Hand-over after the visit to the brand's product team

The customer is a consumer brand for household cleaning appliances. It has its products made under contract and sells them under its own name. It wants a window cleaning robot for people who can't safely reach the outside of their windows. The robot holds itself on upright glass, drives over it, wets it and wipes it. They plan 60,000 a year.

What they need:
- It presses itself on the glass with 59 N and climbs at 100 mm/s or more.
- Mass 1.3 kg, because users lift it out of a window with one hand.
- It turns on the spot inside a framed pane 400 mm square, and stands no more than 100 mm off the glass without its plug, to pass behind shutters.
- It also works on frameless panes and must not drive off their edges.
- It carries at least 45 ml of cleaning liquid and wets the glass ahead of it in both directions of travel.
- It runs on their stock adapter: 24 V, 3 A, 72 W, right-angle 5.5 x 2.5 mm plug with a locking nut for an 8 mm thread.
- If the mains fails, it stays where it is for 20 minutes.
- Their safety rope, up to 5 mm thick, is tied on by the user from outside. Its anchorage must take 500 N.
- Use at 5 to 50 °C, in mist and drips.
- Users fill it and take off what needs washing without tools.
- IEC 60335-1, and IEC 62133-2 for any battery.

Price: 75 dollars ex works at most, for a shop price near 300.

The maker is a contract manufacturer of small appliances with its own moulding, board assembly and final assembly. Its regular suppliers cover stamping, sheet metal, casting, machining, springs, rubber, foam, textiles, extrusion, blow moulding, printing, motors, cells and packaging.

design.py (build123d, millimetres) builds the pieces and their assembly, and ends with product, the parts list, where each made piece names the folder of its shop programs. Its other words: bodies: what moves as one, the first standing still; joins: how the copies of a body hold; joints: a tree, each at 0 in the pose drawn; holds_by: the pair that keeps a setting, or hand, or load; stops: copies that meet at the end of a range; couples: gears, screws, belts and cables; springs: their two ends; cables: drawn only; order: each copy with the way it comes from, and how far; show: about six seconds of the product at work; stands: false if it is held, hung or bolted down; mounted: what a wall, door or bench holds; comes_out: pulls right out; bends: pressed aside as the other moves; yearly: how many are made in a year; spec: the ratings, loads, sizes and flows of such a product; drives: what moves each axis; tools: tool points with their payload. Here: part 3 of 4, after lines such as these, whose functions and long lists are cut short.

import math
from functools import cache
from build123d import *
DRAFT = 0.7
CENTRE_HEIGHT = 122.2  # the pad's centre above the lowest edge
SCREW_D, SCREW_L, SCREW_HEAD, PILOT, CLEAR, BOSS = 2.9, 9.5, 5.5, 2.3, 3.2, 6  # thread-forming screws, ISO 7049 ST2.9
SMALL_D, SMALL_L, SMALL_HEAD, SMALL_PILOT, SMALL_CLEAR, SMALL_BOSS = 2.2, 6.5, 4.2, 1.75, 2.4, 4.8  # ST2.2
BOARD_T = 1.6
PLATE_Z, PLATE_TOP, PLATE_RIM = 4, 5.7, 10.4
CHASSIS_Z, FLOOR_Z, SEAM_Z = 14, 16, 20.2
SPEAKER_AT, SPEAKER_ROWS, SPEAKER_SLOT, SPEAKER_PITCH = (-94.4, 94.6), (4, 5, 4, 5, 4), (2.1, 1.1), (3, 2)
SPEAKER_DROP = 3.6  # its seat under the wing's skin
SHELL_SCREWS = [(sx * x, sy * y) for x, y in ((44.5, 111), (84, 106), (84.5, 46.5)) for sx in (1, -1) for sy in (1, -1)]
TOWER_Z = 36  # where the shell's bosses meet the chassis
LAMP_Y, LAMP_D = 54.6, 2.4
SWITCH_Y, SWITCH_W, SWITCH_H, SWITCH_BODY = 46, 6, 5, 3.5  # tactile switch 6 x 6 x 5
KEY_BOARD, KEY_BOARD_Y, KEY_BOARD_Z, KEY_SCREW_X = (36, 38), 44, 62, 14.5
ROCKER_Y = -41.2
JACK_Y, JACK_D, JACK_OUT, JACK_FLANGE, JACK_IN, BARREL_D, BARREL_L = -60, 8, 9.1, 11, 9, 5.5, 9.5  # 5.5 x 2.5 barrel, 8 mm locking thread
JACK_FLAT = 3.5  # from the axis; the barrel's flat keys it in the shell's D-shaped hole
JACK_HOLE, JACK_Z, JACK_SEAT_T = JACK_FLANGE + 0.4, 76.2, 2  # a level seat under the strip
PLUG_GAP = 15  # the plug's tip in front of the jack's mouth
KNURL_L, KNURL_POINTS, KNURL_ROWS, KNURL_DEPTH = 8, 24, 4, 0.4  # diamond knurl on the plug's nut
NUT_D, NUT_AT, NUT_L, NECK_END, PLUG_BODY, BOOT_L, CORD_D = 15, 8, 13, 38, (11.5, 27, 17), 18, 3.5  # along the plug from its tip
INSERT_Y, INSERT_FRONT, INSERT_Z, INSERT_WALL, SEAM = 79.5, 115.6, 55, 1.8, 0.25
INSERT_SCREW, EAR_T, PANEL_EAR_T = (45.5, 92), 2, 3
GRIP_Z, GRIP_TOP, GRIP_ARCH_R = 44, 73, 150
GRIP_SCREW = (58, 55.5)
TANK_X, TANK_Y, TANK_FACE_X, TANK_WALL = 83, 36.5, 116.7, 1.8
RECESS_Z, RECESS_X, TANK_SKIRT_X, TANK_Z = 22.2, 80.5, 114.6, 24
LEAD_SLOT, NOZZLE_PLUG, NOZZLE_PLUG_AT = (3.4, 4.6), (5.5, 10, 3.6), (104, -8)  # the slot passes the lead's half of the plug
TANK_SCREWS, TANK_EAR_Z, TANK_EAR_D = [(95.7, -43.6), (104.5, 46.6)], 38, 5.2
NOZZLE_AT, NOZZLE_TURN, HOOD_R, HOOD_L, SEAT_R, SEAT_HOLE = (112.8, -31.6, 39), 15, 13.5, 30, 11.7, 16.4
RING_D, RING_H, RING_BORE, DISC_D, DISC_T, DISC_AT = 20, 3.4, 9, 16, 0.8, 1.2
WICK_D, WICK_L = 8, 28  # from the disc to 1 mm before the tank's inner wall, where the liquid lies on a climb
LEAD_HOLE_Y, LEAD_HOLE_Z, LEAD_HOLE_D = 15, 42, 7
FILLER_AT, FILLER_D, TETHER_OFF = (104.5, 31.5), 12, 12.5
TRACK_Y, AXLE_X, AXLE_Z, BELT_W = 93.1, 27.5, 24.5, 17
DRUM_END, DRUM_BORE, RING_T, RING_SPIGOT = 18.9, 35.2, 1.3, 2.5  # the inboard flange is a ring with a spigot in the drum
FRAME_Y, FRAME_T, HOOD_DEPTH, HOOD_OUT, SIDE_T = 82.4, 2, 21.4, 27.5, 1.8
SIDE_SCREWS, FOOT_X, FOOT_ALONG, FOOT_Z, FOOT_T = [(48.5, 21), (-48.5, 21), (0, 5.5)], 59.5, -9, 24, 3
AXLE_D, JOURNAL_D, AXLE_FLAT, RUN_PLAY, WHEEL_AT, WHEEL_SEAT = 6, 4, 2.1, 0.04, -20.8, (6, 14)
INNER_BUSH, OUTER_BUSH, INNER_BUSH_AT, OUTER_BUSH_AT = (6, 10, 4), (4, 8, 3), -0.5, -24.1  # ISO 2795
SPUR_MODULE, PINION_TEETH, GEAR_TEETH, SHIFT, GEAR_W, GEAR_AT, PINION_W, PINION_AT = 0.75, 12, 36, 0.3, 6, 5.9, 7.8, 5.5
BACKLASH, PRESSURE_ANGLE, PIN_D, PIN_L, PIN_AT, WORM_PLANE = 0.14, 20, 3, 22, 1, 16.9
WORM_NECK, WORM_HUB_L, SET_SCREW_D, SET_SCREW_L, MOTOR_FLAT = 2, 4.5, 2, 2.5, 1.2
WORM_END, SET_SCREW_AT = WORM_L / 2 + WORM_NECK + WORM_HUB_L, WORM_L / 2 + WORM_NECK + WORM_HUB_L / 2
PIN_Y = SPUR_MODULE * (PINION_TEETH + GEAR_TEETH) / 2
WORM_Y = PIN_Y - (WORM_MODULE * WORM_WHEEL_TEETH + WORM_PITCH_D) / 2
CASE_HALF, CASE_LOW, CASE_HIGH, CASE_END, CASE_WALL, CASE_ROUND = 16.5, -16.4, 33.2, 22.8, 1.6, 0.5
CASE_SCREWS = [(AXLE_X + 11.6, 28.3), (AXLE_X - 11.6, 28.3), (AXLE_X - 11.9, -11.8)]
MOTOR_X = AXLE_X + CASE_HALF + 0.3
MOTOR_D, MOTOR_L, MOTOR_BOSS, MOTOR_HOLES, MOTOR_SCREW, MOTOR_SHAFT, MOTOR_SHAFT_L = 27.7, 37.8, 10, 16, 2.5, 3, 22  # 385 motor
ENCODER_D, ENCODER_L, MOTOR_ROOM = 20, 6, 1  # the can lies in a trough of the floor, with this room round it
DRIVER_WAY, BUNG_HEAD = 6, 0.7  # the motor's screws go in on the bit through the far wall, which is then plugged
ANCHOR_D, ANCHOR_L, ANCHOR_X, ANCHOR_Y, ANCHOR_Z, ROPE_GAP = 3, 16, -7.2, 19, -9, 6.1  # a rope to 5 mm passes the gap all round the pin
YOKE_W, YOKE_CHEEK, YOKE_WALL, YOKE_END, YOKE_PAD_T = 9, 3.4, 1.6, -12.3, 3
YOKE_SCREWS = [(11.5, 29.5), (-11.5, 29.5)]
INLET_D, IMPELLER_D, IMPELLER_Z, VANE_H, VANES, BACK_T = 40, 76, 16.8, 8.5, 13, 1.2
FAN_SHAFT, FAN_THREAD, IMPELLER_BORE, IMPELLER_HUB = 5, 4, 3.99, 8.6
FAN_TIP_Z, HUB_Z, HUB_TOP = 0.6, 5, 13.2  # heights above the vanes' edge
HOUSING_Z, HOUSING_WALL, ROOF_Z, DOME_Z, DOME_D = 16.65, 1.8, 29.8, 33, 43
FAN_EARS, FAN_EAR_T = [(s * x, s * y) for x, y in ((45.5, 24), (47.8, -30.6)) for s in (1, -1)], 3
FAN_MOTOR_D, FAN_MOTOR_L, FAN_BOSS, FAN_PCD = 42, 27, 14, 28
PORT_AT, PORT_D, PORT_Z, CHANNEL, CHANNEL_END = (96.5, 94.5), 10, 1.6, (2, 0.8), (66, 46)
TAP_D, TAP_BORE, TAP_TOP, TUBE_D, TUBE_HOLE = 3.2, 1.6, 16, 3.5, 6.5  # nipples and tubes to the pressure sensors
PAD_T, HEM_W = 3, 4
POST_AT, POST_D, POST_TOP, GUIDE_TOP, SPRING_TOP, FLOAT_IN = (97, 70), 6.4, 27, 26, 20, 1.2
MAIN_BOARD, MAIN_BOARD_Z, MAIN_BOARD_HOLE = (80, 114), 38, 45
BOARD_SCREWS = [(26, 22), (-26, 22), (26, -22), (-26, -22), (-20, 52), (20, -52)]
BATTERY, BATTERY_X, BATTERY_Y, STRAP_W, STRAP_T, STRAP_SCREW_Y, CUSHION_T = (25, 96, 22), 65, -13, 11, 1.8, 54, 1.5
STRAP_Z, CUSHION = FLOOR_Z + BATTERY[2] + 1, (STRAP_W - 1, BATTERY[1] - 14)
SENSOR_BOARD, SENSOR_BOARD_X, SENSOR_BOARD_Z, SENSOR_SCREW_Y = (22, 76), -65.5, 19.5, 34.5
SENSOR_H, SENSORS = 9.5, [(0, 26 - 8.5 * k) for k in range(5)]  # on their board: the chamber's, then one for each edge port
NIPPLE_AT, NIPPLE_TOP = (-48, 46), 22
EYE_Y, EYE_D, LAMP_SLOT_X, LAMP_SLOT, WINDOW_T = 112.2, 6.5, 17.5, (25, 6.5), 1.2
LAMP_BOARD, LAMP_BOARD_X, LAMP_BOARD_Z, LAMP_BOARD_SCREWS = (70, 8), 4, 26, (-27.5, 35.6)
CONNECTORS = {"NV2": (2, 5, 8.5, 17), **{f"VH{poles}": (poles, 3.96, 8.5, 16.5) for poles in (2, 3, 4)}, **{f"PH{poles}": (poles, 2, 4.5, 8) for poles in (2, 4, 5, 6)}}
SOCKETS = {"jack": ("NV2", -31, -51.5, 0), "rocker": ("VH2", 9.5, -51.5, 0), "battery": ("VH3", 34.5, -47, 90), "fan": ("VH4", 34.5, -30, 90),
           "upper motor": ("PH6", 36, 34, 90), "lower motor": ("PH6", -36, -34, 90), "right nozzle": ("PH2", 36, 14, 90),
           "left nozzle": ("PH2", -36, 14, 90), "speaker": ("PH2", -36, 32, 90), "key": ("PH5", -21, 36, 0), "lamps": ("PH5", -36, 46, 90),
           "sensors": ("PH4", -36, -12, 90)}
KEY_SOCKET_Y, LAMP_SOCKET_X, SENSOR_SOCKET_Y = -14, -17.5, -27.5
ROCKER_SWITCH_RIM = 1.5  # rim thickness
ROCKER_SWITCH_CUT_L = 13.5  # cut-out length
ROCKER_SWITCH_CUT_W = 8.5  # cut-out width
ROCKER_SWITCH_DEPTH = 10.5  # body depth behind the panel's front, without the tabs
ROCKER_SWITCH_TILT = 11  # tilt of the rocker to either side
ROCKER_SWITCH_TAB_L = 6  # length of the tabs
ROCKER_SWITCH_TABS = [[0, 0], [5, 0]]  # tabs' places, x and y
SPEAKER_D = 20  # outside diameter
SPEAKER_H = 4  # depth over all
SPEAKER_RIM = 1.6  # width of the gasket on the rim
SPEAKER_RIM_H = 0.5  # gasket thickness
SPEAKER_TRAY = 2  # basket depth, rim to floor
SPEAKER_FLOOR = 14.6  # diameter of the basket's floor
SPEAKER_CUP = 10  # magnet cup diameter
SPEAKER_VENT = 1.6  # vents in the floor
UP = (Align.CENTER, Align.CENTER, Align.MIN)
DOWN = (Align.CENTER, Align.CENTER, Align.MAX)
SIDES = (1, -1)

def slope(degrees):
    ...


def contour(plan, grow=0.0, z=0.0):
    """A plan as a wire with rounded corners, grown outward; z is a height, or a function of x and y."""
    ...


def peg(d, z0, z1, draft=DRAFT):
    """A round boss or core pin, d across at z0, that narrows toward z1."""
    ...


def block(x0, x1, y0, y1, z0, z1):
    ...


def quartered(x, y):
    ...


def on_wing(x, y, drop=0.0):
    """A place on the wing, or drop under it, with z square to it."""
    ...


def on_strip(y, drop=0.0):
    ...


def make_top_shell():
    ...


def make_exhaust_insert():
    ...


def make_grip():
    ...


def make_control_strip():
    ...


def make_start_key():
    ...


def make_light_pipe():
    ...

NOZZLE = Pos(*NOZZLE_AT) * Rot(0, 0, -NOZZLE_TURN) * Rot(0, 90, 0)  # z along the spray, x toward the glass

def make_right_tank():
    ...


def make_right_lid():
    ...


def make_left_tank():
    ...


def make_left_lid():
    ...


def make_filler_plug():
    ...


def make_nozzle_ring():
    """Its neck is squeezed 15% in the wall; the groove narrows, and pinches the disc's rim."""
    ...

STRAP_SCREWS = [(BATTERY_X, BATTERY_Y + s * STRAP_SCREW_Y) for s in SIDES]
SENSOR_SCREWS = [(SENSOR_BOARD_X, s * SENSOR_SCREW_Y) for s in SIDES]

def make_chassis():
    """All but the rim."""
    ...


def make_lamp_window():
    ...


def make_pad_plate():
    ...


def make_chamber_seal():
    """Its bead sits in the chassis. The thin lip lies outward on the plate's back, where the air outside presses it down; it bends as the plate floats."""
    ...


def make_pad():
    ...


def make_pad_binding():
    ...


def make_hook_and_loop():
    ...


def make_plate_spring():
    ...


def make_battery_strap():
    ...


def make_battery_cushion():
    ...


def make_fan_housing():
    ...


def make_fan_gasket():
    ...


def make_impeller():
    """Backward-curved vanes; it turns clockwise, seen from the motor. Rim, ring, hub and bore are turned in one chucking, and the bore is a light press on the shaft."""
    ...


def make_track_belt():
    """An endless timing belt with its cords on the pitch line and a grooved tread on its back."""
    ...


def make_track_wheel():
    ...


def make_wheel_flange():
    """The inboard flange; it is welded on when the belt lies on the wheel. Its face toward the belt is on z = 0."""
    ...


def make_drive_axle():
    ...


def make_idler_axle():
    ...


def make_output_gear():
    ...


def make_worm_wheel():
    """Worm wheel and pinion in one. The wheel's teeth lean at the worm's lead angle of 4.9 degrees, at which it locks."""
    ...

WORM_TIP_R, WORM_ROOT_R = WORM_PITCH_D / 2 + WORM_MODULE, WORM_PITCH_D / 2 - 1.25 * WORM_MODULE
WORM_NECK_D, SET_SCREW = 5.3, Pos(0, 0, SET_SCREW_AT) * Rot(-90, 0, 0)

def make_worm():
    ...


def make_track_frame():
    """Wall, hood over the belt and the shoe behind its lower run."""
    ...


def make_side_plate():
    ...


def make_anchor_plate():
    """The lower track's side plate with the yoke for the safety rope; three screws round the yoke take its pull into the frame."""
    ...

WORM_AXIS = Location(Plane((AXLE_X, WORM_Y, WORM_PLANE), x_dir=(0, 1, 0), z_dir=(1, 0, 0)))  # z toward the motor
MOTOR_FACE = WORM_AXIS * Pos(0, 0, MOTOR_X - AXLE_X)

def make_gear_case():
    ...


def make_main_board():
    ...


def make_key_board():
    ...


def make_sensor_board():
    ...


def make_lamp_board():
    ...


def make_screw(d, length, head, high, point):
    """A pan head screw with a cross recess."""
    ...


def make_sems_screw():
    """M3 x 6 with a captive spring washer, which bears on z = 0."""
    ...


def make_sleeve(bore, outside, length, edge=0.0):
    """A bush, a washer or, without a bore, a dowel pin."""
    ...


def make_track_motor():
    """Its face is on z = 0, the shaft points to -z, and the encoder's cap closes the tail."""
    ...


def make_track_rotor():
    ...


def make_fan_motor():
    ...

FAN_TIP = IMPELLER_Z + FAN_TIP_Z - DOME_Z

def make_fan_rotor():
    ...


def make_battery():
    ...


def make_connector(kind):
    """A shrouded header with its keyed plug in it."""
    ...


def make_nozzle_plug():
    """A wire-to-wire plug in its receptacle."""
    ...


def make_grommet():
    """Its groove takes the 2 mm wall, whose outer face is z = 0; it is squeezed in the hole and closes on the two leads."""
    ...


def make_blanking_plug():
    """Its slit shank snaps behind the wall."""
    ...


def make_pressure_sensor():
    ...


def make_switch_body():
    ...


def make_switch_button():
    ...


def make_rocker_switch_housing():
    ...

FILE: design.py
def make_rocker_switch_rocker():
    r, slope = ROCKER_SWITCH_CUT_L / 2 - 1.3, math.tan(math.radians(ROCKER_SWITCH_TILT))
    top = ROCKER_SWITCH_RIM / 2 + 0.3  # height of the V's bottom above the pivot
    with BuildPart() as level:
        with BuildSketch(Plane.XZ):
            Circle(r)
            Polygon((0, top), (r, top + r * slope), (r, -2), (-r, -2), (-r, top + r * slope), align=None, mode=Mode.INTERSECT)
        extrude(amount=ROCKER_SWITCH_CUT_W / 2 - 1, both=True)
        with Locations(Location((0, 0, 0), (90, 0, 0))):
            Cylinder(0.6, ROCKER_SWITCH_CUT_W - 0.9)
        with BuildSketch(Plane(Location((0.55 * r, 0, top + 0.55 * r * slope), (0, -ROCKER_SWITCH_TILT, 0)))):
            Rectangle(r * 0.4, 0.6)  # I: on
        extrude(amount=-0.2, mode=Mode.SUBTRACT)
        with BuildSketch(Plane(Location((-0.55 * r, 0, top + 0.55 * r * slope), (0, ROCKER_SWITCH_TILT, 0)))):
            Circle(r * 0.2)  # O: off
            Circle(r * 0.2 - 0.5, mode=Mode.SUBTRACT)
        extrude(amount=-0.2, mode=Mode.SUBTRACT)
    with BuildPart() as rocker:
        with Locations(Location((0, 0, ROCKER_SWITCH_RIM / 2), (0, -ROCKER_SWITCH_TILT, 0))):
            add(level.part)
    return rocker.part


@cache
def make_jack():
    with BuildPart() as jack:
        add([peg(JACK_D, -6, JACK_OUT, 0), peg(JACK_FLANGE, 0, 0.8, 0), peg(JACK_D - 1, -6, -JACK_IN, 0)])
        chamfer(jack.edges().sort_by(Axis.Z)[-1], 0.3)
        add(peg(BARREL_D + 0.2, JACK_OUT, JACK_OUT - BARREL_L, 0), mode=Mode.SUBTRACT)
        add(peg(2.4, JACK_OUT - BARREL_L, JACK_OUT - 1.5, 0))
        add([block(-JACK_D, JACK_D, JACK_FLAT, JACK_D, *span) for span in ((-6, 0), (0.8, JACK_OUT))], mode=Mode.SUBTRACT)
        with Locations((0, 0, -JACK_IN)), GridLocations(4, 0, 2, 1):
            Box(0.5, 2.2, 3.5, align=DOWN)
    return jack.part


@cache
def make_nut(d, flats, high):
    with BuildPart() as nut:
        with BuildSketch():
            RegularPolygon(flats / 2, 6, major_radius=False)
            Circle(d / 2, mode=Mode.SUBTRACT)
        extrude(amount=high)
    return nut.part

@cache
def make_set_screw():
    with BuildPart() as screw:
        Cylinder(SET_SCREW_D / 2, SET_SCREW_L, align=DOWN)
        chamfer(screw.edges().sort_by(Axis.Z)[0], 0.25)
        with BuildSketch():
            RegularPolygon(0.45, 6, major_radius=False)
        extrude(amount=-0.8, mode=Mode.SUBTRACT)
    return screw.part


CORD_AT = (0, 7 - PLUG_BODY[1] - BOOT_L, NECK_END + PLUG_BODY[2] / 2)


@cache
def make_plug_nut():
    """The plug's barrel and its knurled locking nut."""
    with BuildPart() as nut:
        add(peg(NUT_D - 2 * KNURL_DEPTH, NUT_AT, NUT_AT + NUT_L, 0))
        chamfer(nut.edges().filter_by(GeomType.CIRCLE), 0.6)
        pitch = KNURL_L / KNURL_ROWS
        point = Solid.make_loft([contour([(k, 0, 0), (0, k, 0), (-k, 0, 0), (0, -k, 0)], 0, z) for k, z in ((0.45 * pitch, -KNURL_DEPTH - 0.1), (0.1, 0))], ruled=True)
        add([Rot(0, 0, (k + row / 2) * 360 / KNURL_POINTS) * Pos(NUT_D / 2, 0, NUT_AT + 0.7 + (row + 1) * pitch / 2) * Rot(0, 90, 0) * point
             for row in range(2 * KNURL_ROWS - 1) for k in range(KNURL_POINTS)])
        add(peg(JACK_D + 0.1, NUT_AT, BARREL_L + 0.5, 0), mode=Mode.SUBTRACT)
        add([peg(BARREL_D, 0, BARREL_L + 0.5, 0), peg(10.4, NUT_AT + NUT_L, NUT_AT + NUT_L + 3, 0)])
        add(peg(2.5, 0, BARREL_L - 0.5, 0), mode=Mode.SUBTRACT)
    return nut.part


@cache
def make_plug_body():
    wide, long, thick = PLUG_BODY
    low = CORD_AT[1] + BOOT_L
    with BuildPart() as body:
        with BuildSketch(Plane.YZ):
            Polygon((7, NECK_END), (7, NECK_END + thick - 7), (0, NECK_END + thick), (low, NECK_END + thick - 2), (low, NECK_END + 2), (-7, NECK_END), align=None)
        extrude(amount=wide / 2, both=True)
        fillet(body.edges(), 1.4)
        add(peg(9.4, NUT_AT + NUT_L + 3, NECK_END + 1, 0))
        with Locations(Location((0, low, CORD_AT[2]), (90, 0, 0))):  # ribbed strain relief
            add(peg(7.6, -1, BOOT_L, 2.5))
            add([peg(11.2 - 0.5 * k, 0.6 + 3.7 * k, 3 + 3.7 * k, 3) for k in range(5)])
    return body.part


def make_speaker_basket():
    a, b, g = SPEAKER_D / 2 - SPEAKER_RIM - 0.8, SPEAKER_FLOOR / 2, -SPEAKER_RIM_H
    with BuildPart() as basket:
        with BuildSketch(Plane.XZ):  # 0.5 mm sheet, pressed to a tray with a flat rim
            with BuildLine():
                Polyline((0, -SPEAKER_TRAY), (b, -SPEAKER_TRAY), (a, g), (SPEAKER_D / 2, g), (SPEAKER_D / 2, g - 0.5), (a + 0.5, g - 0.5), (b + 0.4, -SPEAKER_TRAY - 0.5), (0, -SPEAKER_TRAY - 0.5), close=True)
            make_face()
        revolve(axis=Axis.Z)
        with PolarLocations((SPEAKER_CUP + SPEAKER_FLOOR) / 4, 6):
            Cylinder(SPEAKER_VENT / 2, 100, mode=Mode.SUBTRACT)
        with Locations((0, 0, -SPEAKER_H)):
            Cylinder(SPEAKER_CUP / 2, SPEAKER_H - SPEAKER_TRAY, align=(Align.CENTER, Align.CENTER, Align.MIN))  # the magnet in its cup
        fillet(basket.edges().group_by(Axis.Z)[0], 0.5)
    return basket.part


def make_speaker_cone():
    a, g, c = SPEAKER_D / 2 - SPEAKER_RIM, -SPEAKER_RIM_H, SPEAKER_CUP * 0.36
    roll, low = 0.07 * SPEAKER_D, -SPEAKER_TRAY + 0.6
    with BuildPart() as cone:
        with BuildSketch(Plane.XZ):  # rim, roll, cone and dome: one curve drawn twice, 0.25 mm apart
            with BuildLine():
                for up in (0, 0.25):
                    Line((a - 0.02, g + up), (a - 0.8, g + up))
                    ThreePointArc((a - 0.8, g + up), (a - 0.8 - roll / 2, g + up + 0.1 * roll), (a - 0.8 - roll, g + up))
                    Line((a - 0.8 - roll, g + up), (c, low + up))
                    ThreePointArc((c, low + up), (c / 2, low + up + 0.19 * c), (0, low + up + 0.25 * c))
                Line((a - 0.02, g), (a - 0.02, g + 0.25))
                Line((0, low + 0.25 * c), (0, low + 0.25 * c + 0.25))
            make_face()
        revolve(axis=Axis.Z)
    return cone.part


def make_speaker_gasket():
    with BuildPart() as gasket:
        Cylinder(SPEAKER_D / 2, SPEAKER_RIM_H, align=(Align.CENTER, Align.CENTER, Align.MAX))
        Cylinder(SPEAKER_D / 2 - SPEAKER_RIM, SPEAKER_RIM_H, align=(Align.CENTER, Align.CENTER, Align.MAX), mode=Mode.SUBTRACT)
    return gasket.part


def make_speaker_terminals():
    wide = (SPEAKER_FLOOR - SPEAKER_CUP) / 2 - 0.6
    with BuildPart() as terminals:
        with Locations((0, -(SPEAKER_FLOOR + SPEAKER_CUP) / 4, -SPEAKER_TRAY - 0.5)):
            Box(SPEAKER_CUP * 0.38, wide, 0.6, align=(Align.CENTER, Align.CENTER, Align.MAX))
        with Locations((-SPEAKER_CUP * 0.1, -(SPEAKER_FLOOR + SPEAKER_CUP) / 4, -SPEAKER_TRAY - 1.1), (SPEAKER_CUP * 0.1, -(SPEAKER_FLOOR + SPEAKER_CUP) / 4, -SPEAKER_TRAY - 1.1)):
            Cylinder(min(wide, SPEAKER_CUP * 0.2) * 0.4, 0.2, align=(Align.CENTER, Align.CENTER, Align.MAX))  # solder
    return terminals.part


@cache
def make_nozzle_disc():
    """A piezoceramic ring on a perforated steel sheet."""
    with BuildPart() as disc:
        Cylinder(DISC_D / 2, DISC_T, align=UP)
        add(peg(DISC_D / 2, DISC_T, 0.3, 0), mode=Mode.SUBTRACT)
        add(peg(3, 0.3, 0.6, 60))
    return disc.part


@cache
def make_wick():
    """A fibre rod; its front end, on z = 0, touches the disc's sheet inside the piezoceramic ring."""
    with BuildPart() as wick:
        Cylinder(WICK_D / 2, WICK_L, align=DOWN)
    return wick.part


# ---------------------------------------------------------------- places
UPRIGHT = Pos(0, 0, CENTRE_HEIGHT) * Rot(90, 0, 0)
FLIP = Rot(180, 0, 0)
ENDS = [UPRIGHT, UPRIGHT * Rot(0, 0, 180)]
MODULES = [end * Pos(0, FRAME_Y, AXLE_Z) * Rot(90, 0, 0) for end in ENDS]
NOZZLES = [NOZZLE, Pos(-NOZZLE_AT[0], *NOZZLE_AT[1:]) * Rot(0, 0, 180 + NOZZLE_TURN) * Rot(0, 90, 0)]
ROCKER_SEAT = on_strip(ROCKER_Y) * Rot(0, 0, 90)
JACK_SEAT = Pos(0, JACK_Y, JACK_Z)
PLUG_SEAT = JACK_SEAT * Pos(0, 0, JACK_OUT + PLUG_GAP)
SPEAKER_SEAT = on_wing(*SPEAKER_AT, SPEAKER_DROP)
BAY_WALL_X = RECESS_X + 0.1 - (LEAD_HOLE_Z - RECESS_Z) * slope(DRAFT)
GROMMETS = [Pos(s * BAY_WALL_X, LEAD_HOLE_Y, LEAD_HOLE_Z) * Rot(0, s * (90 - DRAFT), 0) for s in SIDES]
FAR_WALL = WORM_AXIS * Pos(0, 0, (WORM_PLANE - FRAME_T - DRIVER_WAY / 2 - 0.8) * slope(DRAFT) - CASE_HALF) * FLIP
ANCHOR = MODULES[1] * Pos(0, 0, -HOOD_DEPTH)
BOARD_TOP = MAIN_BOARD_Z + BOARD_T
KEY_SOCKET = Pos(0, KEY_BOARD_Y + KEY_SOCKET_Y, KEY_BOARD_Z) * FLIP
LAMP_SOCKET = Pos(LAMP_BOARD_X + LAMP_SOCKET_X, EYE_Y, LAMP_BOARD_Z + BOARD_T)
SENSOR_TOP = Pos(SENSOR_BOARD_X, 0, SENSOR_BOARD_Z + BOARD_T)
SENSOR_SOCKET = SENSOR_TOP * Pos(0, SENSOR_SOCKET_Y)


def at(x, y, z):
    return UPRIGHT * Pos(x, y, z)


def sockets(kind):
    return [at(x, y, BOARD_TOP) * Rot(0, 0, turn) for its, x, y, turn in SOCKETS.values() if its == kind]


if __name__ == "__main__":
    screw = make_screw(SCREW_D, SCREW_L, SCREW_HEAD, 2.4, 2.3)
    small_screw = make_screw(SMALL_D, SMALL_L, SMALL_HEAD, 1.8, 1.8)
    assembly = Compound(children=[
        UPRIGHT * make_chassis(),  # Chassis-1
        UPRIGHT * make_top_shell(),  # Top shell-1
        *[at(x, y, TOWER_Z - EAR_T) * FLIP * screw for x, y in SHELL_SCREWS],  # Shell screw
        *[end * make_exhaust_insert() for end in ENDS],  # Exhaust insert
        *[at(x, y, INSERT_Z) * FLIP * screw for x, y in quartered(*INSERT_SCREW)],  # Insert screw
        *[end * make_grip() for end in ENDS],  # Grip pocket
        *[at(x, y, GRIP_Z) * FLIP * screw for x, y in quartered(*GRIP_SCREW)],  # Grip screw
        UPRIGHT * make_control_strip(),  # Control strip-1
        UPRIGHT * make_start_key(),  # Start key-1
        at(0, LAMP_Y, 76) * make_light_pipe(),  # Light pipe-1
        at(0, KEY_BOARD_Y, KEY_BOARD_Z) * make_key_board(),  # Key board-1
        at(0, SWITCH_Y, KEY_BOARD_Z + BOARD_T) * make_switch_body(),  # Key switch-1
        at(0, SWITCH_Y, KEY_BOARD_Z + BOARD_T) * make_switch_button(),  # Key switch button-1
        *[at(s * KEY_SCREW_X, SWITCH_Y, KEY_BOARD_Z) * FLIP * small_screw for s in SIDES],  # Key board screw
        UPRIGHT * ROCKER_SEAT * make_rocker_switch_housing(),  # Power switch-1
        UPRIGHT * ROCKER_SEAT * make_rocker_switch_rocker(),  # Rocker-1
        UPRIGHT * JACK_SEAT * make_jack(),  # DC jack-1
        UPRIGHT * JACK_SEAT * Pos(0, 0, -JACK_SEAT_T - 2) * make_nut(JACK_D, 11, 2),  # Jack nut-1
        UPRIGHT * PLUG_SEAT * make_plug_nut(),  # Plug barrel and nut-1
        UPRIGHT * PLUG_SEAT * make_plug_body(),  # DC plug-1
        UPRIGHT * SPEAKER_SEAT * make_speaker_basket(),  # Speaker-1
        UPRIGHT * SPEAKER_SEAT * make_speaker_cone(),  # Speaker cone-1
        UPRIGHT * SPEAKER_SEAT * make_speaker_gasket(),  # Speaker gasket-1
        UPRIGHT * SPEAKER_SEAT * make_speaker_terminals(),  # Speaker terminals-1
        UPRIGHT * make_right_tank(),  # Right tank-1
        UPRIGHT * make_left_tank(),  # Left tank-1
        UPRIGHT * make_right_lid(),  # Right tank lid-1
        UPRIGHT * make_left_lid(),  # Left tank lid-1
        *[at(s * x, y, TANK_EAR_Z + TANK_WALL) * small_screw for s in SIDES for x, y in TANK_SCREWS],  # Tank screw
        *[UPRIGHT * on_wing(s * FILLER_AT[0], FILLER_AT[1]) * make_filler_plug() for s in SIDES],  # Filler plug
        *[UPRIGHT * nozzle * make_nozzle_ring() for nozzle in NOZZLES],  # Nozzle ring
        *[UPRIGHT * nozzle * Pos(0, 0, DISC_AT) * make_nozzle_disc() for nozzle in NOZZLES],  # Nozzle disc
        *[UPRIGHT * nozzle * Pos(0, 0, DISC_AT) * make_wick() for nozzle in NOZZLES],  # Wick
        *[at(s * NOZZLE_PLUG_AT[0], NOZZLE_PLUG_AT[1], RECESS_Z) * make_nozzle_plug() for s in SIDES],  # Nozzle plug
        *[UPRIGHT * place * make_grommet() for place in GROMMETS],  # Lead grommet
        UPRIGHT * make_pad_plate(),  # Pad plate-1
        UPRIGHT * make_chamber_seal(),  # Chamber seal-1
        *[at(x, y, PLATE_TOP) * make_plate_spring() for x, y in quartered(*POST_AT)],  # Plate spring
        *[at(x, y, POST_TOP) * make_sleeve(3.2, 9, 0.8) for x, y in quartered(*POST_AT)],  # Post washer
        *[at(x, y, POST_TOP + 0.8) * screw for x, y in quartered(*POST_AT)],  # Post screw
        at(0, 0, PAD_T) * make_hook_and_loop(),  # Hook and loop-1
        UPRIGHT * make_pad(),  # Microfibre pad-1
        at(0, 0, PAD_T) * make_pad_binding(),  # Pad binding-1
        UPRIGHT * make_fan_housing(),  # Fan housing-1
        at(0, 0, FLOOR_Z) * make_fan_gasket(),  # Fan gasket-1
        *[at(x, y, HOUSING_Z + FAN_EAR_T) * screw for x, y in FAN_EARS],  # Fan housing screw
        at(0, 0, DOME_Z) * make_fan_motor(),  # Fan motor-1
        at(0, 0, DOME_Z) * make_fan_rotor(),  # Fan motor rotor-1
        *[at(0, 0, DOME_Z - 2) * Rot(0, 0, a) * Pos(FAN_PCD / 2, 0) * FLIP * make_sems_screw() for a in (0, 120, 240)],  # Fan motor screw
        at(0, 0, IMPELLER_Z) * make_impeller(),  # Impeller-1
        at(0, 0, IMPELLER_Z + HUB_Z - 3.2) * make_nut(FAN_THREAD, 7, 3.2),  # Impeller nut, thread lock-1
        *[m * make_track_frame() for m in MODULES],  # Track frame
        MODULES[0] * Pos(0, 0, -HOOD_DEPTH) * make_side_plate(),  # Side plate-1
        ANCHOR * make_anchor_plate(),  # Anchor plate-1
        *[m * Pos(x, y, -HOOD_DEPTH - SIDE_T) * FLIP * screw for m, places in zip(MODULES, (SIDE_SCREWS, SIDE_SCREWS[:2])) for x, y in places],  # Side plate screw
        *[ANCHOR * Pos(x, y, -YOKE_PAD_T) * FLIP * screw for x, y in (SIDE_SCREWS[2], *YOKE_SCREWS)],  # Anchor screw
        *[end * Pos(s * FOOT_X, FRAME_Y - FOOT_ALONG, FOOT_Z + FOOT_T) * screw for end in ENDS for s in SIDES],  # Track screw
        *[m * Pos(0, 0, FRAME_Y - TRACK_Y - BELT_W / 2) * make_track_belt() for m in MODULES],  # Track belt
        *[m * Pos(s * AXLE_X, 0, WHEEL_AT) * make_track_wheel() for m in MODULES for s in SIDES],  # Track wheel
        *[m * Pos(s * AXLE_X, 0, WHEEL_AT + DRUM_END) * make_wheel_flange() for m in MODULES for s in SIDES],  # Wheel flange
        *[m * Pos(AXLE_X, 0) * make_drive_axle() for m in MODULES],  # Drive axle
        *[m * Pos(-AXLE_X, 0) * make_idler_axle() for m in MODULES],  # Idler axle
        *[m * Pos(s * AXLE_X, 0, INNER_BUSH_AT) * make_sleeve(*INNER_BUSH, 0.3) for m in MODULES for s in SIDES],  # Inner bush
        *[m * Pos(s * AXLE_X, 0, OUTER_BUSH_AT) * make_sleeve(*OUTER_BUSH, 0.3) for m in MODULES for s in SIDES],  # Outer bush
        *[m * Pos(AXLE_X, 0, GEAR_AT) * make_output_gear() for m in MODULES],  # Output gear
        *[m * Pos(AXLE_X, PIN_Y, PINION_AT) * make_worm_wheel() for m in MODULES],  # Worm wheel
        *[m * Pos(AXLE_X, PIN_Y, PIN_AT) * make_sleeve(0, PIN_D, PIN_L, 0.3) for m in MODULES],  # Gear pin
        *[m * WORM_AXIS * make_worm() for m in MODULES],  # Worm
        *[m * WORM_AXIS * SET_SCREW * Pos(0, 0, MOTOR_FLAT + SET_SCREW_L) * make_set_screw() for m in MODULES],  # Worm set screw, thread lock
        *[m * make_gear_case() for m in MODULES],  # Gear case
        *[m * Pos(x, y, CASE_END) * small_screw for m in MODULES for x, y in CASE_SCREWS],  # Gear case screw
        *[m * MOTOR_FACE * make_track_motor() for m in MODULES],  # Track motor
        *[m * MOTOR_FACE * make_track_rotor() for m in MODULES],  # Track motor rotor
        *[m * MOTOR_FACE * Pos(s * MOTOR_HOLES / 2, 0, -CASE_WALL - 0.5) * FLIP * make_screw(MOTOR_SCREW, 5, 5, 2.1, 0.4) for m in MODULES for s in SIDES],  # Track motor screw, thread lock
        *[m * FAR_WALL * Pos(s * MOTOR_HOLES / 2, 0) * make_blanking_plug() for m in MODULES for s in SIDES],  # Blanking plug
        at(0, 0, MAIN_BOARD_Z) * make_main_board(),  # Main board-1
        *[at(x, y, BOARD_TOP) * screw for x, y in BOARD_SCREWS],  # Main board screw
        at(SENSOR_BOARD_X, 0, SENSOR_BOARD_Z) * make_sensor_board(),  # Sensor board-1
        *[at(x, y, SENSOR_BOARD_Z + BOARD_T) * small_screw for x, y in SENSOR_SCREWS],  # Sensor board screw
        *[UPRIGHT * SENSOR_TOP * Pos(*place) * make_pressure_sensor() for place in SENSORS],  # Pressure sensor
        *[place * make_connector("PH4") for place in (*sockets("PH4"), UPRIGHT * SENSOR_SOCKET)],  # Sensor connector
        *[place * make_connector("VH3") for place in sockets("VH3")],  # Battery connector
        *[place * make_connector("VH2") for place in sockets("VH2")],  # Power connector
        *[place * make_connector("NV2") for place in sockets("NV2")],  # Jack connector
        *[place * make_connector("VH4") for place in sockets("VH4")],  # Fan connector
        *[place * make_connector("PH6") for place in sockets("PH6")],  # Motor connector
        *[place * make_connector("PH2") for place in sockets("PH2")],  # Small connector
        *[place * make_connector("PH5") for place in (*sockets("PH5"), UPRIGHT * KEY_SOCKET, UPRIGHT * LAMP_SOCKET)],  # Signal connector
        at(LAMP_BOARD_X, EYE_Y, LAMP_BOARD_Z + BOARD_T) * FLIP * make_lamp_board(),  # Lamp board-1
        *[at(x, EYE_Y, LAMP_BOARD_Z + BOARD_T) * small_screw for x in LAMP_BOARD_SCREWS],  # Lamp board screw
        at(0, EYE_Y, FLOOR_Z) * make_lamp_window(),  # Lamp window-1
        at(BATTERY_X, BATTERY_Y, FLOOR_Z) * make_battery(),  # Battery-1
        at(BATTERY_X, BATTERY_Y, STRAP_Z - CUSHION_T) * make_battery_cushion(),  # Battery cushion-1
        at(BATTERY_X, BATTERY_Y, STRAP_Z) * make_battery_strap(),  # Battery strap-1
        *[at(x, y, STRAP_Z + STRAP_T) * screw for x, y in STRAP_SCREWS],  # Strap screw
        ANCHOR * Pos(ANCHOR_X, ANCHOR_Y, ANCHOR_Z) * Rot(0, 90, 0) * make_sleeve(0, ANCHOR_D, ANCHOR_L, 0.3),  # Rope anchor pin-1
    ])


# ---------------------------------------------------------------- product
def spot(x, y, z, frame=UPRIGHT):
    return [round(v, 3) for v in (frame * Pos(x, y, z)).position]


def way(x, y, z, frame=UPRIGHT):
    return [round(v, 5) for v in (frame * Pos(x, y, z)).position - frame.position]


def copies(name, last, first=1):
    return [f"{name}-{k}" for k in range(first, last + 1)]


def of_track(name, k, count):
    """The copies of a piece in track module k."""
    return copies(name, k * count, (k - 1) * count + 1)


def made(folder, material, finish, **more):
    return {"folder": folder, "material": material, "finish": finish, **more}


def bought(name, material, finish, grams, **more):
    return {"bought": name, "material": material, "finish": finish, "grams": grams, **more}


def tapped(places, depth, d=3, pitch=0.5):
    return [{"male": False, "d": d, "pitch": pitch, "from": [x, y, 0], "to": [x, y, depth]} for x, y in places]


def put(names, direction=None, travel=30):
    return {"put": [names] if isinstance(names, str) else names, **({"from": direction, "travel": travel} if direction else {})}


def lead(d, finish, *points, body="body"):
    """A cable through points of the body frame; it leaves and arrives straight."""
    points = [Vector(p) for p in points]
    legs = [(b - a).normalized() for a, b in zip(points, points[1:])]
    headings = [legs[0], *[(a + b).normalized() for a, b in zip(legs, legs[1:])], legs[-1]]
    keep = [k for k in range(len(points)) if k not in (1, len(points) - 2) or len(points) < 5]
    return {"d": d, "finish": finish, "through": [[body, spot(*points[k]), way(*headings[k])] for k in keep]}


def local(frame, *points):
    return [(frame * Pos(*p)).position for p in points]


OUT, IN = way(0, 0, 1), way(0, 0, -1)
RIBBON = ("red", "black", "white", "white", "white")
TRACKS = ((1, "upper"), (2, "lower"))
SIDE_PLATES, PLATE_SCREWS = ("Side plate-1", "Anchor plate-1"), (copies("Side plate screw", 3), copies("Side plate screw", 5, 4) + copies("Anchor screw", 3))
TRACK_MOTOR = "brushed DC motor 385 with two ball bearings for 40 N of thrust, Hall encoder and suppression capacitors, 24 V 6 W, 6400 rpm, 9 mNm at 0.38 A, stall 47 mNm; flatted shaft 3 x 22"
FAN_MOTOR = "brushless DC motor 42 x 27, through-ventilated, with Hall sensors, ball bearings and a soft-start driver that holds its speed down to 13 V and never draws more than the rated power, 24 V 50 W, 17000 rpm, 22 mNm"
POWER_SWITCH = "rectangular rocker switch 15 x 10.5, cut-out 13.5 x 8.5, 1-pole, 6 A at 30 V DC"
SPEAKER = "small loudspeaker 20 x 4, 8 ohm, 0.5 W"
KEY_SWITCH = "tactile switch 6 x 6 x 5, surface mount, 2.6 N"
PLUG = "right-angle locking DC plug 5.5 x 2.5 on the adapter's lead, 24 V 3 A"
WHITE, BLACK, DARK, SMOKED = "#f4f4f6 plastic", "#1e1e20 plastic", "#4a4a4c plastic", "#555557 translucent plastic"


def track_order(k, name):
    module = MODULES[k - 1]
    inboard, outboard, to_motor, to_idler = (way(*v, module) for v in ((0, 0, 1), (0, 0, -1), (1, 0, 0), (-1, 0, 0)))
    (drive, idler), anchor = of_track("Track wheel", k, 2), [put("Rope anchor pin-1", to_motor, 20)] * (k == 2)
    return [
        {"group": f"{name} motor", "steps": [put([f"Track motor-{k}", f"Track motor rotor-{k}"]), put(f"Worm-{k}", to_idler, 22), put(f"Worm set screw, thread lock-{k}", inboard, 6)]},
        {"group": f"{name} gear case", "steps": [
            put(f"Gear case-{k}"), put(f"@{name} motor", to_motor, 26), put(of_track("Track motor screw, thread lock", k, 2), to_idler, 40),
            put(of_track("Blanking plug", k, 2), to_idler, 6)]},
        {"group": f"{name} drive wheel", "steps": [put(drive), put(f"Drive axle-{k}", inboard, 28)]},
        {"group": f"{name} idler", "steps": [put(idler), put(f"Idler axle-{k}", inboard, 28)]},
        {"group": f"{name} belt", "steps": [  # in a nest that holds both axles at their distance
            put(f"@{name} drive wheel"), put(f"Track belt-{k}", inboard, 36), put(f"@{name} idler", outboard, 28), put(of_track("Wheel flange", k, 2), inboard, 20)]},
        {"group": f"{name} side plate", "steps": [put(SIDE_PLATES[k - 1]), put(of_track("Outer bush", k, 2), inboard, 8), *anchor]},
        {"group": f"{name} track", "steps": [
            put(f"Track frame-{k}"), put(of_track("Inner bush", k, 2), outboard, 26), put(f"Gear pin-{k}", inboard, 26),
            put(f"@{name} belt", outboard, 40), put(f"@{name} side plate", outboard, 10),
            put(PLATE_SCREWS[k - 1], outboard, 22), put(f"Output gear-{k}", inboard, 20), put(f"Worm wheel-{k}", inboard, 20),
            put(f"@{name} gear case", inboard), put(of_track("Gear case screw", k, 3), inboard, 10)]},  # the teeth are greased first
        put(f"@{name} track", OUT, 50), put(of_track("Track screw", k, 2), OUT, 40)]


def tank_order(k, name):
    spray = way(0, 0, 1, UPRIGHT * NOZZLES[k - 1])
    return [
        {"group": f"{name} nozzle", "steps": [put(f"Nozzle ring-{k}"), put(f"Nozzle disc-{k}", spray, 8), put(f"Wick-{k}", way(0, 0, -1, UPRIGHT * NOZZLES[k - 1]), 30)]},
        {"group": f"{name} tank", "steps": [put(f"{name} tank-1"), put(f"{name} tank lid-1", OUT, 16), put(f"@{name} nozzle", spray, 45)]},
        put(f"Nozzle plug-{k}", OUT), put(f"@{name} tank", OUT, 40), put(of_track("Tank screw", k, 2), OUT, 20),
        put(f"Filler plug-{k}", way(0, 0, 1, UPRIGHT * on_wing(SIDES[k - 1] * FILLER_AT[0], 0)), 10)]


# The ways of leads and tubes between their ends. Those to the top shell and the tanks lie in loops, so that these lift off still plugged in.
WAYS = {
    "jack": [(-6.5, -56.5, 54.5), (-17, -45, 59), (-22, -25, 64), (-21.5, -1.5, 66), (-29, 5, 66), (-36.5, -1.5, 65), (-34, -30, 64.5), (-31, -46, 63.5)],
    "rocker": [(6.5, -34, 56), (16.5, -30, 61.5), (20, -14, 67), (20.5, 6.5, 67), (28, 12, 67), (35, 5.5, 67), (32, -20, 70), (23, -39, 68.5), (13.5, -48.5, 64)],
    "key": [(7, 28, 48), (15, 25, 54), (15, 18, 64), (11, 2, 68), (7, -15, 69), (-2, -22, 69), (-11, -14, 69), (-13, 5, 68), (-18, 22, 62), (-21, 33, 55)],
    "speaker": [(-86, 84, 37), (-70, 73, 30), (-50, 75, 24), (-37, 66, 24), (-46, 56, 25), (-58, 62, 29), (-52, 72, 34), (-41, 65, 38), (-44, 50, 42),
                (-43, 41, 51), (-39, 35, 54)],
    "lamps": [(-21, 111, 45.5), (-36, 105, 52.7), (-37.5, 90, 52.5), (-37.5, 76, 52.5), (-36.5, 56, 54)],
    "battery": [(55.5, -67, 33), (50.5, -68, 42), (47, -63, 54), (42, -55, 63), (37, -49.5, 62.5)],
    "fan": [(22, -19.5, 59.5), (29, -25.5, 63.5)],
    "sensors": [(-59, -24.5, 38.5), (-51, -17, 41.5), (-45.5, -16, 43), (-41.5, -14.5, 52)],
    "motor": [(82.5, 54.5, 38), (76.5, 50.5, 36), (68.5, 47.8, 29), (56, 49, 27), (45, 52, 35), (42, 50, 48), (38.5, 42, 55)],
    "disc": [(115, -32.2, 24.7), (112.4, -31.9, 23.1), (105.3, -26.9, 25.5), (104.6, -18.9, 24)],
    "nozzle": [(106, 18, 24), (100, 29, 24), (93, 22, 24), (91.4, 9.8, 23.2), (88.1, 7.6, 23.3), (82.4, 9.8, 23.4), (81.8, 14.3, 26.3), (82.1, 15, 37),
               (81.6, 15, 40.7), (79.4, 15, 42), (75, 14.7, 42.5), (61.8, 12.6, 42.9), (46.8, 16.5, 42.4), (42.4, 22.1, 47.6), (39.1, 20, 53.6)],
    "chamber": [(-62.5, 29.5, 39.5), (-57, 35.5, 41.5), (-51, 42.5, 37)],
    "upper left": [(-71.5, 26, 46), (-78, 50, 43), (-84, 76, 37), (-93, 89, 31)],
    "upper right": [(-63, 12, 39), (-58.5, 17, 41.5), (-45, 32, 37), (-25, 38, 33), (20, 41, 33.5), (45, 45, 34), (62, 49, 36), (73, 57, 42), (79, 69, 43.5),
                    (90, 85, 37)],
    "lower right": [(-62.5, -2.5, 39), (-57.5, -7.5, 41.5), (-42.5, -21.5, 35.5), (-23.5, -39.5, 35.5), (20, -41, 34), (33, -43.5, 33), (43, -51, 28), (47.5, -63, 25),
                    (56, -74, 25), (72, -77, 29), (85, -81, 34), (93, -89, 31.5)],
    "lower left": [(-71.5, -18, 46.5), (-74, -45, 42.5), (-77, -66, 44), (-89, -84, 38)],
}
RED_BLACK, BLACK_RED = ("red", "black"), ("black", "red")


def harness(d, colours, start, middle, across, end):
    """One wire for each pole of a plug, side by side; start and end give a pole's points at its terminals, from the terminal outward."""
    poles = [k - (len(colours) - 1) / 2 for k in range(len(colours))]
    return [lead(d, f"{colour} plastic", *start(pole), *[Vector(p) + Vector(across) * (1.05 * d * pole) for p in middle], *reversed(end(pole)))
            for pole, colour in zip(poles, colours)]


def terminals(frame, pitch, z):
    """A row of terminals along a frame's x, at height z; the wires leave them straight."""
    return lambda pole: local(frame, (pitch * pole, 0, z), (pitch * pole, 0, z + math.copysign(2, z)))


def out_of(kind, frame):
    return terminals(frame, CONNECTORS[kind][1], CONNECTORS[kind][3])


def on_main_board(name):
    kind, x, y, turn = SOCKETS[name]
    return out_of(kind, Pos(x, y, BOARD_TOP) * Rot(0, 0, turn))

def nozzle_leads(s, socket):
    plug = Pos(s * NOZZLE_PLUG_AT[0], NOZZLE_PLUG_AT[1], RECESS_Z + NOZZLE_PLUG[2] / 2) * Rot(-90, 0, 0)
    disc = lambda pole: local(NOZZLES[s < 0], *[(r, 0.75 * s * pole, DISC_AT + DISC_T + 0.4) for r in (DISC_D / 4 + 1, DISC_D / 4 + 3)])
    sided = lambda name: [(s * x, y, z) for x, y, z in WAYS[name]]
    return [*harness(0.7, RED_BLACK, disc, sided("disc"), (0.6 * s, 0.8, 0), terminals(plug, 1.25, -NOZZLE_PLUG[1] / 2)),
            *harness(0.7, RED_BLACK, terminals(plug, 1.25, NOZZLE_PLUG[1] / 2), sided("nozzle"), (0.6 * s, 0.8, 0), on_main_board(socket))]


def motor_leads(s, socket):
    encoder = Rot(0, 0, 90 - 90 * s) * Pos(MOTOR_X + MOTOR_L + ENCODER_L / 2, FRAME_Y - WORM_PLANE, AXLE_Z + WORM_Y) * Rot(45, 0, 0) * Rot(0, 0, 90 * s)
    start = terminals(encoder, 0.9, ENCODER_D / 2)
    return harness(0.9, ("red", "white", "black", "blue", "green", "yellow"), start, [(s * u, s * v, w) for u, v, w in WAYS["motor"]], (0, 0.5, 0.85 * s), on_main_board(socket))


def tube(sensor, name, nipple, body):
    """A silicone tube 2 x 3.5."""
    x, y, z = nipple
    hose = lead(TUBE_D, "clear rubber", *local(SENSOR_TOP * Pos(*SENSORS[sensor]), (0, 0, SENSOR_H), (0, 0, SENSOR_H + 2)), *WAYS[name], (x, y, z + 2), nipple)
    hose["through"][-1][0] = body
    return hose


def wiring():
    edges = (("upper left", -1, 1), ("upper right", 1, 1), ("lower right", 1, -1), ("lower left", -1, -1))
    tabs = ROCKER_SEAT * Pos(sum(x for x, _ in ROCKER_SWITCH_TABS) / 2, 0)
    return [
        *harness(1.4, BLACK_RED, terminals(JACK_SEAT, 4, -JACK_IN - 3.5), WAYS["jack"], (0, 0, 1), on_main_board("jack")),
        *harness(1.4, ("red", "red"), terminals(tabs, ROCKER_SWITCH_TABS[1][0], -ROCKER_TAB_END), WAYS["rocker"], (0, 0, 1), on_main_board("rocker")),
        *harness(1.4, ("black", "white", "red"), terminals(Pos(BATTERY_X - 8, BATTERY_Y, 30) * Rot(90, 0, 0), 1.6, BATTERY[1] / 2), WAYS["battery"], (0.6, 0.8, 0), on_main_board("battery")),
        *harness(1.4, ("red", "black", "blue", "yellow"), terminals(Pos(0, 0, 55) * Rot(0, 0, -42.5) * Rot(0, -90, 0), 1.5, -FAN_MOTOR_D / 2), WAYS["fan"], (0.5, 0.6, 0.6), on_main_board("fan")),
        *motor_leads(1, "upper motor"), *motor_leads(-1, "lower motor"), *nozzle_leads(1, "right nozzle"), *nozzle_leads(-1, "left nozzle"),
        *harness(0.9, BLACK_RED, terminals(SPEAKER_SEAT * Pos(0, -(SPEAKER_FLOOR + SPEAKER_CUP) / 4), 2, -SPEAKER_TRAY - 1.3), WAYS["speaker"], (0.6, 0, 0.8), on_main_board("speaker")),
        *harness(0.8, RIBBON, out_of("PH5", KEY_SOCKET), WAYS["key"], (0.7, 0, 0.7), on_main_board("key")),
        *harness(0.8, RIBBON, out_of("PH5", LAMP_SOCKET), WAYS["lamps"], (0.9, 0.4, 0), on_main_board("lamps")),
        *harness(0.8, RIBBON[:4], out_of("PH4", SENSOR_SOCKET), WAYS["sensors"], (0.3, 1, 0), on_main_board("sensors")),
        tube(0, "chamber", (*NIPPLE_AT, NIPPLE_TOP), "body"),
        *[tube(k, name, (sx * PORT_AT[0], sy * PORT_AT[1], TAP_TOP), "pad plate") for k, (name, sx, sy) in enumerate(edges, 1)]]


ON_MAIN_BOARD = ["Power connector-1", "Jack connector-1", "Battery connector-1", "Fan connector-1", *copies("Motor connector", 2), *copies("Small connector", 3),
                 *copies("Signal connector", 2), "Sensor connector-1"]
ON_SENSOR_BOARD = [*copies("Pressure sensor", len(SENSORS)), "Sensor connector-2"]
ROCKER_OUT = way(0, 0, 1, UPRIGHT * ROCKER_SEAT)
PLUG_TRAVEL, ROCKER_TAB_END = PLUG_GAP + BARREL_L, ROCKER_SWITCH_DEPTH + ROCKER_SWITCH_TAB_L

product = {
    "name": "Window cleaning robot, tracked, held on the glass by vacuum",
    "yearly": 60000,
    "pieces": {
        "Top shell": made("top_shell", "PC-ABS V0", WHITE),  # it holds jack and rocker
        "Exhaust insert": made("exhaust_insert", "ABS", WHITE),
        "Grip pocket": made("grip", "ABS", DARK),
        "Control strip": made("control_strip", "PC", BLACK),
        "Start key": made("start_key", "PC", "#2c2c2e plastic"),  # a dark grade that passes infrared to the receiver under it
        "Light pipe": made("light_pipe", "PC", "#38b8d0 plastic"),
        "Right tank": made("right_tank", "ABS", WHITE),
        "Left tank": made("left_tank", "ABS", WHITE),
        "Right tank lid": made("right_lid", "ABS", SMOKED),
        "Left tank lid": made("left_lid", "ABS", SMOKED),
        "Filler plug": made("filler_plug", "silicone", "#444446 rubber"),
        "Nozzle ring": made("nozzle_ring", "silicone", "#38383a rubber"),
        "Chassis": made("chassis", "PC-ABS V0", BLACK),
        "Lamp window": made("lamp_window", "PC", "#303034 clear"),
        "Pad plate": made("pad_plate", "ABS", "#2a2a2c plastic"),
        "Chamber seal": made("chamber_seal", "silicone", "black rubber"),
        "Plate spring": made("plate_spring", "stainless steel 304", "blackened steel"),
        "Microfibre pad": made("pad", "fabric", "#8f9cc4 fabric"),
        "Pad binding": made("pad_binding", "fabric", "#8f9cc4 fabric"),
        "Fan housing": made("fan_housing", "PC-ABS V0", BLACK),
        "Fan gasket": made("fan_gasket", "foam", "black foam"),
        "Impeller": made("impeller", "aluminium A380", "aluminium"),
        "Track frame": made("track_frame", "PA6-GF30", BLACK),
        "Side plate": made("side_plate", "PA6-GF30", BLACK),
        "Anchor plate": made("anchor_plate", "PA6-GF30", "#d4d4d6 plastic"),
        "Gear case": made("gear_case", "PA6-GF30", BLACK),
        "Track wheel": made("track_wheel", "acetal (POM)", "#28282a plastic"),
        "Wheel flange": made("wheel_flange", "acetal (POM)", "#28282a plastic"),
        "Drive axle": made("drive_axle", "stainless steel 303", "stainless steel"),
        "Idler axle": made("idler_axle", "stainless steel 303", "stainless steel"),
        "Output gear": made("output_gear", "PA6", "#e8e2cc plastic"),
        "Worm wheel": made("worm_wheel", "acetal (POM)", "white plastic"),
        "Worm": made("worm", "brass C360", "brass", threads=[
            {"male": False, "d": SET_SCREW_D, "pitch": 0.4, "from": [0, WORM_TIP_R, SET_SCREW_AT], "to": [0, MOTOR_FLAT, SET_SCREW_AT]}]),
        "Battery strap": made("battery_strap", "ABS", BLACK),
        "Battery cushion": made("battery_cushion", "foam", "black foam"),
        "Main board": made("main_board", "FR4", "green"),
        "Key board": made("key_board", "FR4", "green"),
        "Sensor board": made("sensor_board", "FR4", "green"),
        "Lamp board": made("lamp_board", "FR4", "green"),
        "Track motor": bought(TRACK_MOTOR, "steel", "zinc steel", 50, threads=tapped([(s * MOTOR_HOLES / 2, 0) for s in SIDES], 4, MOTOR_SCREW, 0.45)),
        "Track motor rotor": bought(TRACK_MOTOR, "steel", "steel", 22),
        "Fan motor": bought(FAN_MOTOR, "steel", "zinc steel", 85, threads=tapped([tuple(Vector(FAN_PCD / 2, 0).rotate(Axis.Z, a))[:2] for a in (0, 120, 240)], 5)),
        "Fan motor rotor": bought(FAN_MOTOR, "steel", "steel", 30, threads=[{"male": True, "d": FAN_THREAD, "pitch": 0.7, "from": [0, 0, FAN_TIP], "to": [0, 0, FAN_TIP + 5]}]),
        "Battery": bought("lithium-ion battery 4S, 14.8 V 1.2 Ah, 6 A, with protection and balancing board and thermistor", "lithium cells in shrink sleeve", "#1c50c8 plastic", 112),
        "Track belt": bought("endless timing belt HTD 245-5M, 17 wide, glass cords, with a 2.5 mm cross-grooved EPDM tread", "rubber EPDM", "#303032 rubber", 21),
        "Lead grommet": bought("slit rubber grommet for a 7 mm hole in a 2 mm wall, bore 1.5", "rubber EPDM", "black rubber", 0.15),
        "Blanking plug": bought("snap-in blanking plug for a 6 mm hole in a 1.6 mm wall", "LDPE", "black plastic", 0.06),
        "Pressure sensor": bought("gauge pressure sensor XGZP6859D, 0 to -10 kPa, 3.3 V", "PPS", "black plastic", 0.5),
        "Power connector": bought("JST VH header and keyed plug, 2 poles, 10 A", "PA66", "white plastic", 1.1),
        "Jack connector": bought("JST NV header and keyed plug, 2 poles, 10 A", "PA66", "white plastic", 1.3),  # its pitch keeps the rocker's plug out
        "Battery connector": bought("JST VH header and keyed plug, 3 poles, 10 A", "PA66", "white plastic", 1.6),
        "Sensor connector": bought("JST PH header and keyed plug, 4 poles, 2 A", "PA66", "white plastic", 0.4),
        "Nozzle plug": bought("Molex PicoBlade wire-to-wire plug and receptacle, 2 poles, 1 A", "PA66", "white plastic", 0.2),  # it lies loose under the tank
        "Fan connector": bought("JST VH header and keyed plug, 4 poles, 10 A", "PA66", "white plastic", 2.1),
        "Motor connector": bought("JST PH header and keyed plug, 6 poles, 2 A", "PA66", "white plastic", 0.6),
        "Small connector": bought("JST PH header and keyed plug, 2 poles, 2 A", "PA66", "white plastic", 0.3),
        "Signal connector": bought("JST PH header and keyed plug, 5 poles, 2 A", "PA66", "white plastic", 0.5),
        "Key switch": bought(KEY_SWITCH, "pa6", "black plastic", 0.25),
        "Key switch button": bought(KEY_SWITCH, "pom", "grey plastic", 0.03),
        "Power switch": bought(POWER_SWITCH, "pa66", "#333335 plastic", 1.4),
        "Rocker": bought(POWER_SWITCH, "pa66", "#333335 plastic", 0.5),
        "DC jack": bought("locking DC panel jack 5.5 x 2.5 with a flat, for a D-shaped hole, 24 V 5 A", "brass", "chrome", 4,
                          threads=[{"male": True, "d": JACK_D, "pitch": 0.75, "from": [0, 0, 0], "to": [0, 0, -6]}]),
        "Jack nut": bought("panel nut M8 x 0.75, 11 across flats", "brass", "nickel", 1,
                           threads=[{"male": False, "d": JACK_D, "pitch": 0.75, "from": [0, 0, 0], "to": [0, 0, 2]}]),
        "DC plug": bought(PLUG, "PVC", "#4a4a4e plastic", 9),
        "Plug barrel and nut": bought(PLUG, "brass", "nickel", 8),
        "Speaker": bought(SPEAKER, "zinc steel", "zinc steel", 2.4),
        "Speaker cone": bought(SPEAKER, "paper or polyester film", "black", 0.08, flexible=True),
        "Speaker gasket": bought(SPEAKER, "grey board", "grey", 0.04),
        "Speaker terminals": bought(SPEAKER, "epoxy board with solder pads", "green", 0.01),
        "Nozzle disc": bought("ultrasonic mesh atomizer disc 16 mm, 108 kHz, 1.5 W", "stainless steel and piezoceramic", "stainless steel", 1),
        "Wick": bought("bonded polyester fibre wick 8 x 28", "polyester fibre", "white fabric", 0.35),
        "Hook and loop": bought("low-profile hook and loop fastener, 1 mm thick when mated: moulded micro hook sheet, self-adhesive, and knit loop sheet to sew on", "nylon fabric", "black fabric", 14),
        "Inner bush": bought("sintered bronze bush 6 x 10 x 4", "sintered bronze SINT-A50, oil-soaked", "bronze", 1.3),
        "Outer bush": bought("sintered bronze bush 4 x 8 x 3", "sintered bronze SINT-A50, oil-soaked", "bronze", 0.75),
        "Post washer": bought("large or penny washer ISO7093 M3, 9 x 0.8, zinc steel", "steel", "zinc steel", 0.35),
        "Impeller nut, thread lock": {"bought": "ISO4032 M4"},
        "Worm set screw, thread lock": {"bought": "ISO4026 M2x2.5"},
        "Gear pin": {"bought": "ISO2338 3x22"},
        "Rope anchor pin": bought("hardened dowel pin 3 m6 x 16, stainless steel C1, ISO 8734", "stainless steel 420, hardened", "stainless steel", 0.9),
        "Fan motor screw": bought("pan head screw M3 x 6 with cross recess and captive spring washer", "steel", "zinc steel", 0.75,
                                  threads=[{"male": True, "d": 3, "pitch": 0.5, "from": [0, 0, 0], "to": [0, 0, -5.4]}]),
        "Track motor screw, thread lock": {"bought": "ISO7045 M2.5x5"},
        **{f"{name} screw": {"bought": "TAPPING 2.9x9.5"} for name in ("Shell", "Insert", "Grip", "Post", "Fan housing", "Side plate", "Anchor", "Track", "Main board", "Strap")},
        **{f"{name} screw": {"bought": "TAPPING 2.2x6.5"} for name in ("Tank", "Key board", "Lamp board", "Sensor board", "Gear case")},
    },
    "bodies": {
        "body": ["Chassis-1"],
        "pad plate": ["Pad plate-1", "Hook and loop-1", "Microfibre pad-1", "Pad binding-1", *copies("Post washer", 4), *copies("Post screw", 4)],
        "fan": ["Impeller-1", "Impeller nut, thread lock-1", "Fan motor rotor-1"],
        "key": ["Start key-1", "Light pipe-1", "Key switch button-1"],
        "rocker": ["Rocker-1"],
        "plug": ["DC plug-1", "Plug barrel and nut-1"],
        **{f"{name} drive wheel": [f"Track wheel-{2 * k - 1}", f"Wheel flange-{2 * k - 1}", f"Drive axle-{k}", f"Output gear-{k}"] for k, name in TRACKS},
        **{f"{name} idler": [f"Track wheel-{2 * k}", f"Wheel flange-{2 * k}", f"Idler axle-{k}"] for k, name in TRACKS},
        **{f"{name} worm wheel": [f"Worm wheel-{k}"] for k, name in TRACKS},
        **{f"{name} worm": [f"Worm-{k}", f"Worm set screw, thread lock-{k}", f"Track motor rotor-{k}"] for k, name in TRACKS},
    },
    "joins": [
        ["Control strip-1", "Top shell-1", "glue"], ["Speaker gasket-1", "Top shell-1", "glue"], ["Power switch-1", "Top shell-1", "snap"],
        ["Light pipe-1", "Start key-1", "glue"], ["Key switch-1", "Key board-1", "solder"],
        *[[name, "Main board-1", "solder"] for name in ON_MAIN_BOARD], *[[name, "Sensor board-1", "solder"] for name in ON_SENSOR_BOARD],
        ["Signal connector-3", "Key board-1", "solder"], ["Signal connector-4", "Lamp board-1", "solder"],
        ["Lamp window-1", "Chassis-1", "glue"], ["Rope anchor pin-1", "Anchor plate-1", "press"], ["Chamber seal-1", "Chassis-1", "press"],
        ["Impeller-1", "Fan motor rotor-1", "press"],  # warmed to 180 C, it slides on without loading the bearings
        *[[name, "Top shell-1", "press"] for name in copies("Lead grommet", 2)],
        ["Fan gasket-1", "Chassis-1", "glue"], ["Battery cushion-1", "Battery strap-1", "glue"],
        # the hooks stay on the plate and the loops on the pad, which peels off for washing; the pair is one copy and goes on with the pad
        ["Hook and loop-1", "Pad plate-1", "glue"], ["Hook and loop-1", "Microfibre pad-1", "sew"], ["Pad binding-1", "Microfibre pad-1", "sew"],
        *[join for k, name in ((1, "Right"), (2, "Left")) for join in (
            [f"{name} tank lid-1", f"{name} tank-1", "glue"],  # solvent cement fills the rebate all round, over the nozzle's seat too; each tank is leak tested
            [f"Filler plug-{k}", f"{name} tank lid-1", "press"],  # the bung is pulled by its tab for filling and hangs on its stud; it has no joint
            [f"Nozzle ring-{k}", f"{name} tank-1", "press"], [f"Nozzle disc-{k}", f"Nozzle ring-{k}", "press"],
            [f"Wick-{k}", f"Nozzle ring-{k}", "press"])],
        *[join for k, _ in TRACKS for join in (
            [f"Track wheel-{2 * k - 1}", f"Drive axle-{k}", "press"], [f"Track wheel-{2 * k}", f"Idler axle-{k}", "press"],
            [f"Output gear-{k}", f"Drive axle-{k}", "press"], [f"Gear pin-{k}", f"Track frame-{k}", "press"],
            *[[bush, f"Track frame-{k}", "press"] for bush in of_track("Inner bush", k, 2)],
            *[[bush, SIDE_PLATES[k - 1], "press"] for bush in of_track("Outer bush", k, 2)],
            *[[ring, wheel, "weld"] for ring, wheel in zip(of_track("Wheel flange", k, 2), of_track("Track wheel", k, 2))],  # spin welded
            *[[plug, f"Gear case-{k}", "snap"] for plug in of_track("Blanking plug", k, 2)])],
    ],
